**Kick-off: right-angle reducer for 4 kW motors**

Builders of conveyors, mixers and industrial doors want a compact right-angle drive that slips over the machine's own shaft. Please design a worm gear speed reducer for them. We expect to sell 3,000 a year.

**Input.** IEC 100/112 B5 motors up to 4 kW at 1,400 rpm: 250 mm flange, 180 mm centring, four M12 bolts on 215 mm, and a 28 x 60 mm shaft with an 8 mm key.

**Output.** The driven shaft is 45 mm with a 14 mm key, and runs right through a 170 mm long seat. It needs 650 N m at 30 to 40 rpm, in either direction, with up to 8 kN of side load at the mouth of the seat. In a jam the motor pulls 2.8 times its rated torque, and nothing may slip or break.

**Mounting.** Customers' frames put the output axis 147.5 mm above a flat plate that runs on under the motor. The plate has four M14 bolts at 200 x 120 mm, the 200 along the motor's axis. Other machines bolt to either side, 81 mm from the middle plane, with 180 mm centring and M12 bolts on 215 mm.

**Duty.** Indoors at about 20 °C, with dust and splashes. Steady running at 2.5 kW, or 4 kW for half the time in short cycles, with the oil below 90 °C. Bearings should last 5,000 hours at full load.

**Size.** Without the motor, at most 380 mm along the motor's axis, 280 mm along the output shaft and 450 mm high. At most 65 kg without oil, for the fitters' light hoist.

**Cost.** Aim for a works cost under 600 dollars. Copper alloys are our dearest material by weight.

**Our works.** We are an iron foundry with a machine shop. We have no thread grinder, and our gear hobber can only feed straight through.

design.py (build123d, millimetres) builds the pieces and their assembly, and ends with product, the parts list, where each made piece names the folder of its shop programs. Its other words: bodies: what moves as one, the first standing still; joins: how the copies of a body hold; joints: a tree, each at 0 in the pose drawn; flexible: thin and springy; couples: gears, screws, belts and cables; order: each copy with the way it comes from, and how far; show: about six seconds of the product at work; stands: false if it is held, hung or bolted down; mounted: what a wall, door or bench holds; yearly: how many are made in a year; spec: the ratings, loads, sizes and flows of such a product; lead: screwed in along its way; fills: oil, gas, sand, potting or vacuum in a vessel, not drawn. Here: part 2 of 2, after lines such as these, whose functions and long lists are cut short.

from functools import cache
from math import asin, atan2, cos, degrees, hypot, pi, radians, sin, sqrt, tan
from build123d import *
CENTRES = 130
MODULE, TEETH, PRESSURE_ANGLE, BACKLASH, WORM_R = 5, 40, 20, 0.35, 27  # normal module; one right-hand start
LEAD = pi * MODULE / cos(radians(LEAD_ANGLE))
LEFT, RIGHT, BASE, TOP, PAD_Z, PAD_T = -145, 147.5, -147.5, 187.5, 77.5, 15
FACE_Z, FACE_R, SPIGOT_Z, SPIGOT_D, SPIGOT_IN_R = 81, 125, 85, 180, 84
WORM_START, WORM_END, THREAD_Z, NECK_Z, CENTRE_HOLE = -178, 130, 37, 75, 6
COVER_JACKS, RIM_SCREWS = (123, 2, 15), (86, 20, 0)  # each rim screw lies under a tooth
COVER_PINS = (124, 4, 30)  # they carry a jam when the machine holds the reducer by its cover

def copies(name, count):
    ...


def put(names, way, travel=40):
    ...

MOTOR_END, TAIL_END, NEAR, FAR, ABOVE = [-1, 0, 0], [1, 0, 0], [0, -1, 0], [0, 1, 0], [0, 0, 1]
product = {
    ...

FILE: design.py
    "order": [
        {"put": ["Housing-1"]},
        put(["Output shim ring-1"], FAR, 160),
        {"group": "wheel", "steps": [
            {"put": ["Wheel hub-1"]},
            put(["Wheel rim-1"], FAR, 110),
            put(copies("Rim screw", RIM_SCREWS[1]), NEAR),  # 35 N m, with thread locker
            put(["Output bearing inner ring-1", "Output bearing outer ring-1"], NEAR, 50),
            put(["Output bearing inner ring-2", "Output bearing outer ring-2"], FAR, 50)]},
        put(["@wheel"], FAR, 220),
        {"group": "cover", "steps": [{"put": ["Side cover-1"]}, put(["Cover O-ring-1", "Output shim ring-2"], NEAR)]},
        put(["@cover"], FAR, 90),
        put(copies("Cover pin", COVER_PINS[1]), FAR),
        put(copies("Cover screw", 8), FAR),  # with thread locker
        {"group": "worm", "steps": [{"put": ["Worm-1"]}, put(["Input bearing inner ring-1", "Input bearing outer ring-1"], MOTOR_END, 80)]},
        {**put(["@worm"], MOTOR_END, 290), "lead": LEAD, "at": [0, 0, CENTRES - BASE]},
        {"group": "flange", "steps": [{"put": ["Motor flange-1"]}, put(["Flange O-ring-1"], TAIL_END)]},
        put(["@flange"], MOTOR_END, 60),
        put(copies("Flange screw", 6), MOTOR_END, 60),  # with thread locker
        put(["Tail bearing inner ring-1", "Tail bearing outer ring-1"], TAIL_END, 50),
        put(["Shim ring-1"], TAIL_END),
        put(["Circlip-1"], TAIL_END),
        put(["Output seal-1"], NEAR),
        put(["Output seal-2"], FAR),
        put(["Input seal-1"], MOTOR_END),
        put(["Closing cap-1", "Sealing ring-4"], TAIL_END),
        put(["Drain plug-1"], TAIL_END),
        put(["Sealing ring-1"], NEAR),
        put(["Sight plug-1", "Sight window-1"], NEAR),
        put(["Sealing ring-2"], FAR),
        put(["Sight plug-2", "Sight window-2"], FAR),
        put(["Sealing ring-3", "Rating plate-1"], ABOVE),
        put(["Breather-1"], ABOVE),
        put(copies("Washer", 4), MOTOR_END),
        put(copies("Spring washer", 4), MOTOR_END),
        put(copies("Motor bolt", 4), MOTOR_END),  # parked for shipping; the motor's flange takes up their spare length
    ],
    "show": [{"move": {"input": 180 * TEETH}, "seconds": 6, "steady": True}],
    "fills": [{"in": "Housing-1", "of": "mineral oil", "litres": 4.9}],  # to the upper glass, so that the worm and its bearings dip; 4.5 with the cover or the motor up
    "mounted": ["Housing-1"],
    "stands": False,
    "spec": {
        "size": [345, 250, 402.5],
        "grams": 55000,
        "mates": [["Motor flange-1", "IEC 100 B5 input"], ["Worm-1", "keyed hub 28", [WORM_START, 0, CENTRES - BASE], MOTOR_END],
                  ["Wheel hub-1", "keyed hub 45"], ["Housing-1", "PCD 215"], ["Side cover-1", "PCD 215"]],
        # The gears' rating. In the draught of the motor's fan the case sheds the heat of 3 kW in steady running, or of this load for 60 % of the time
        "work": [{"drive": "input", "by": "motor", "out": "output", "travel": 360 / TEETH, "newtons": 1050000, "rated": 33400}],  # N mm; 4.9 kW at 1400 rpm
        "loads": [{"joint": "output", "newton_metres": 1050}, {"on": "Wheel hub-1", "newtons": 10000, "way": [0, 0, -1], "at": [0, -SPIGOT_Z, -BASE]}],
    },
}
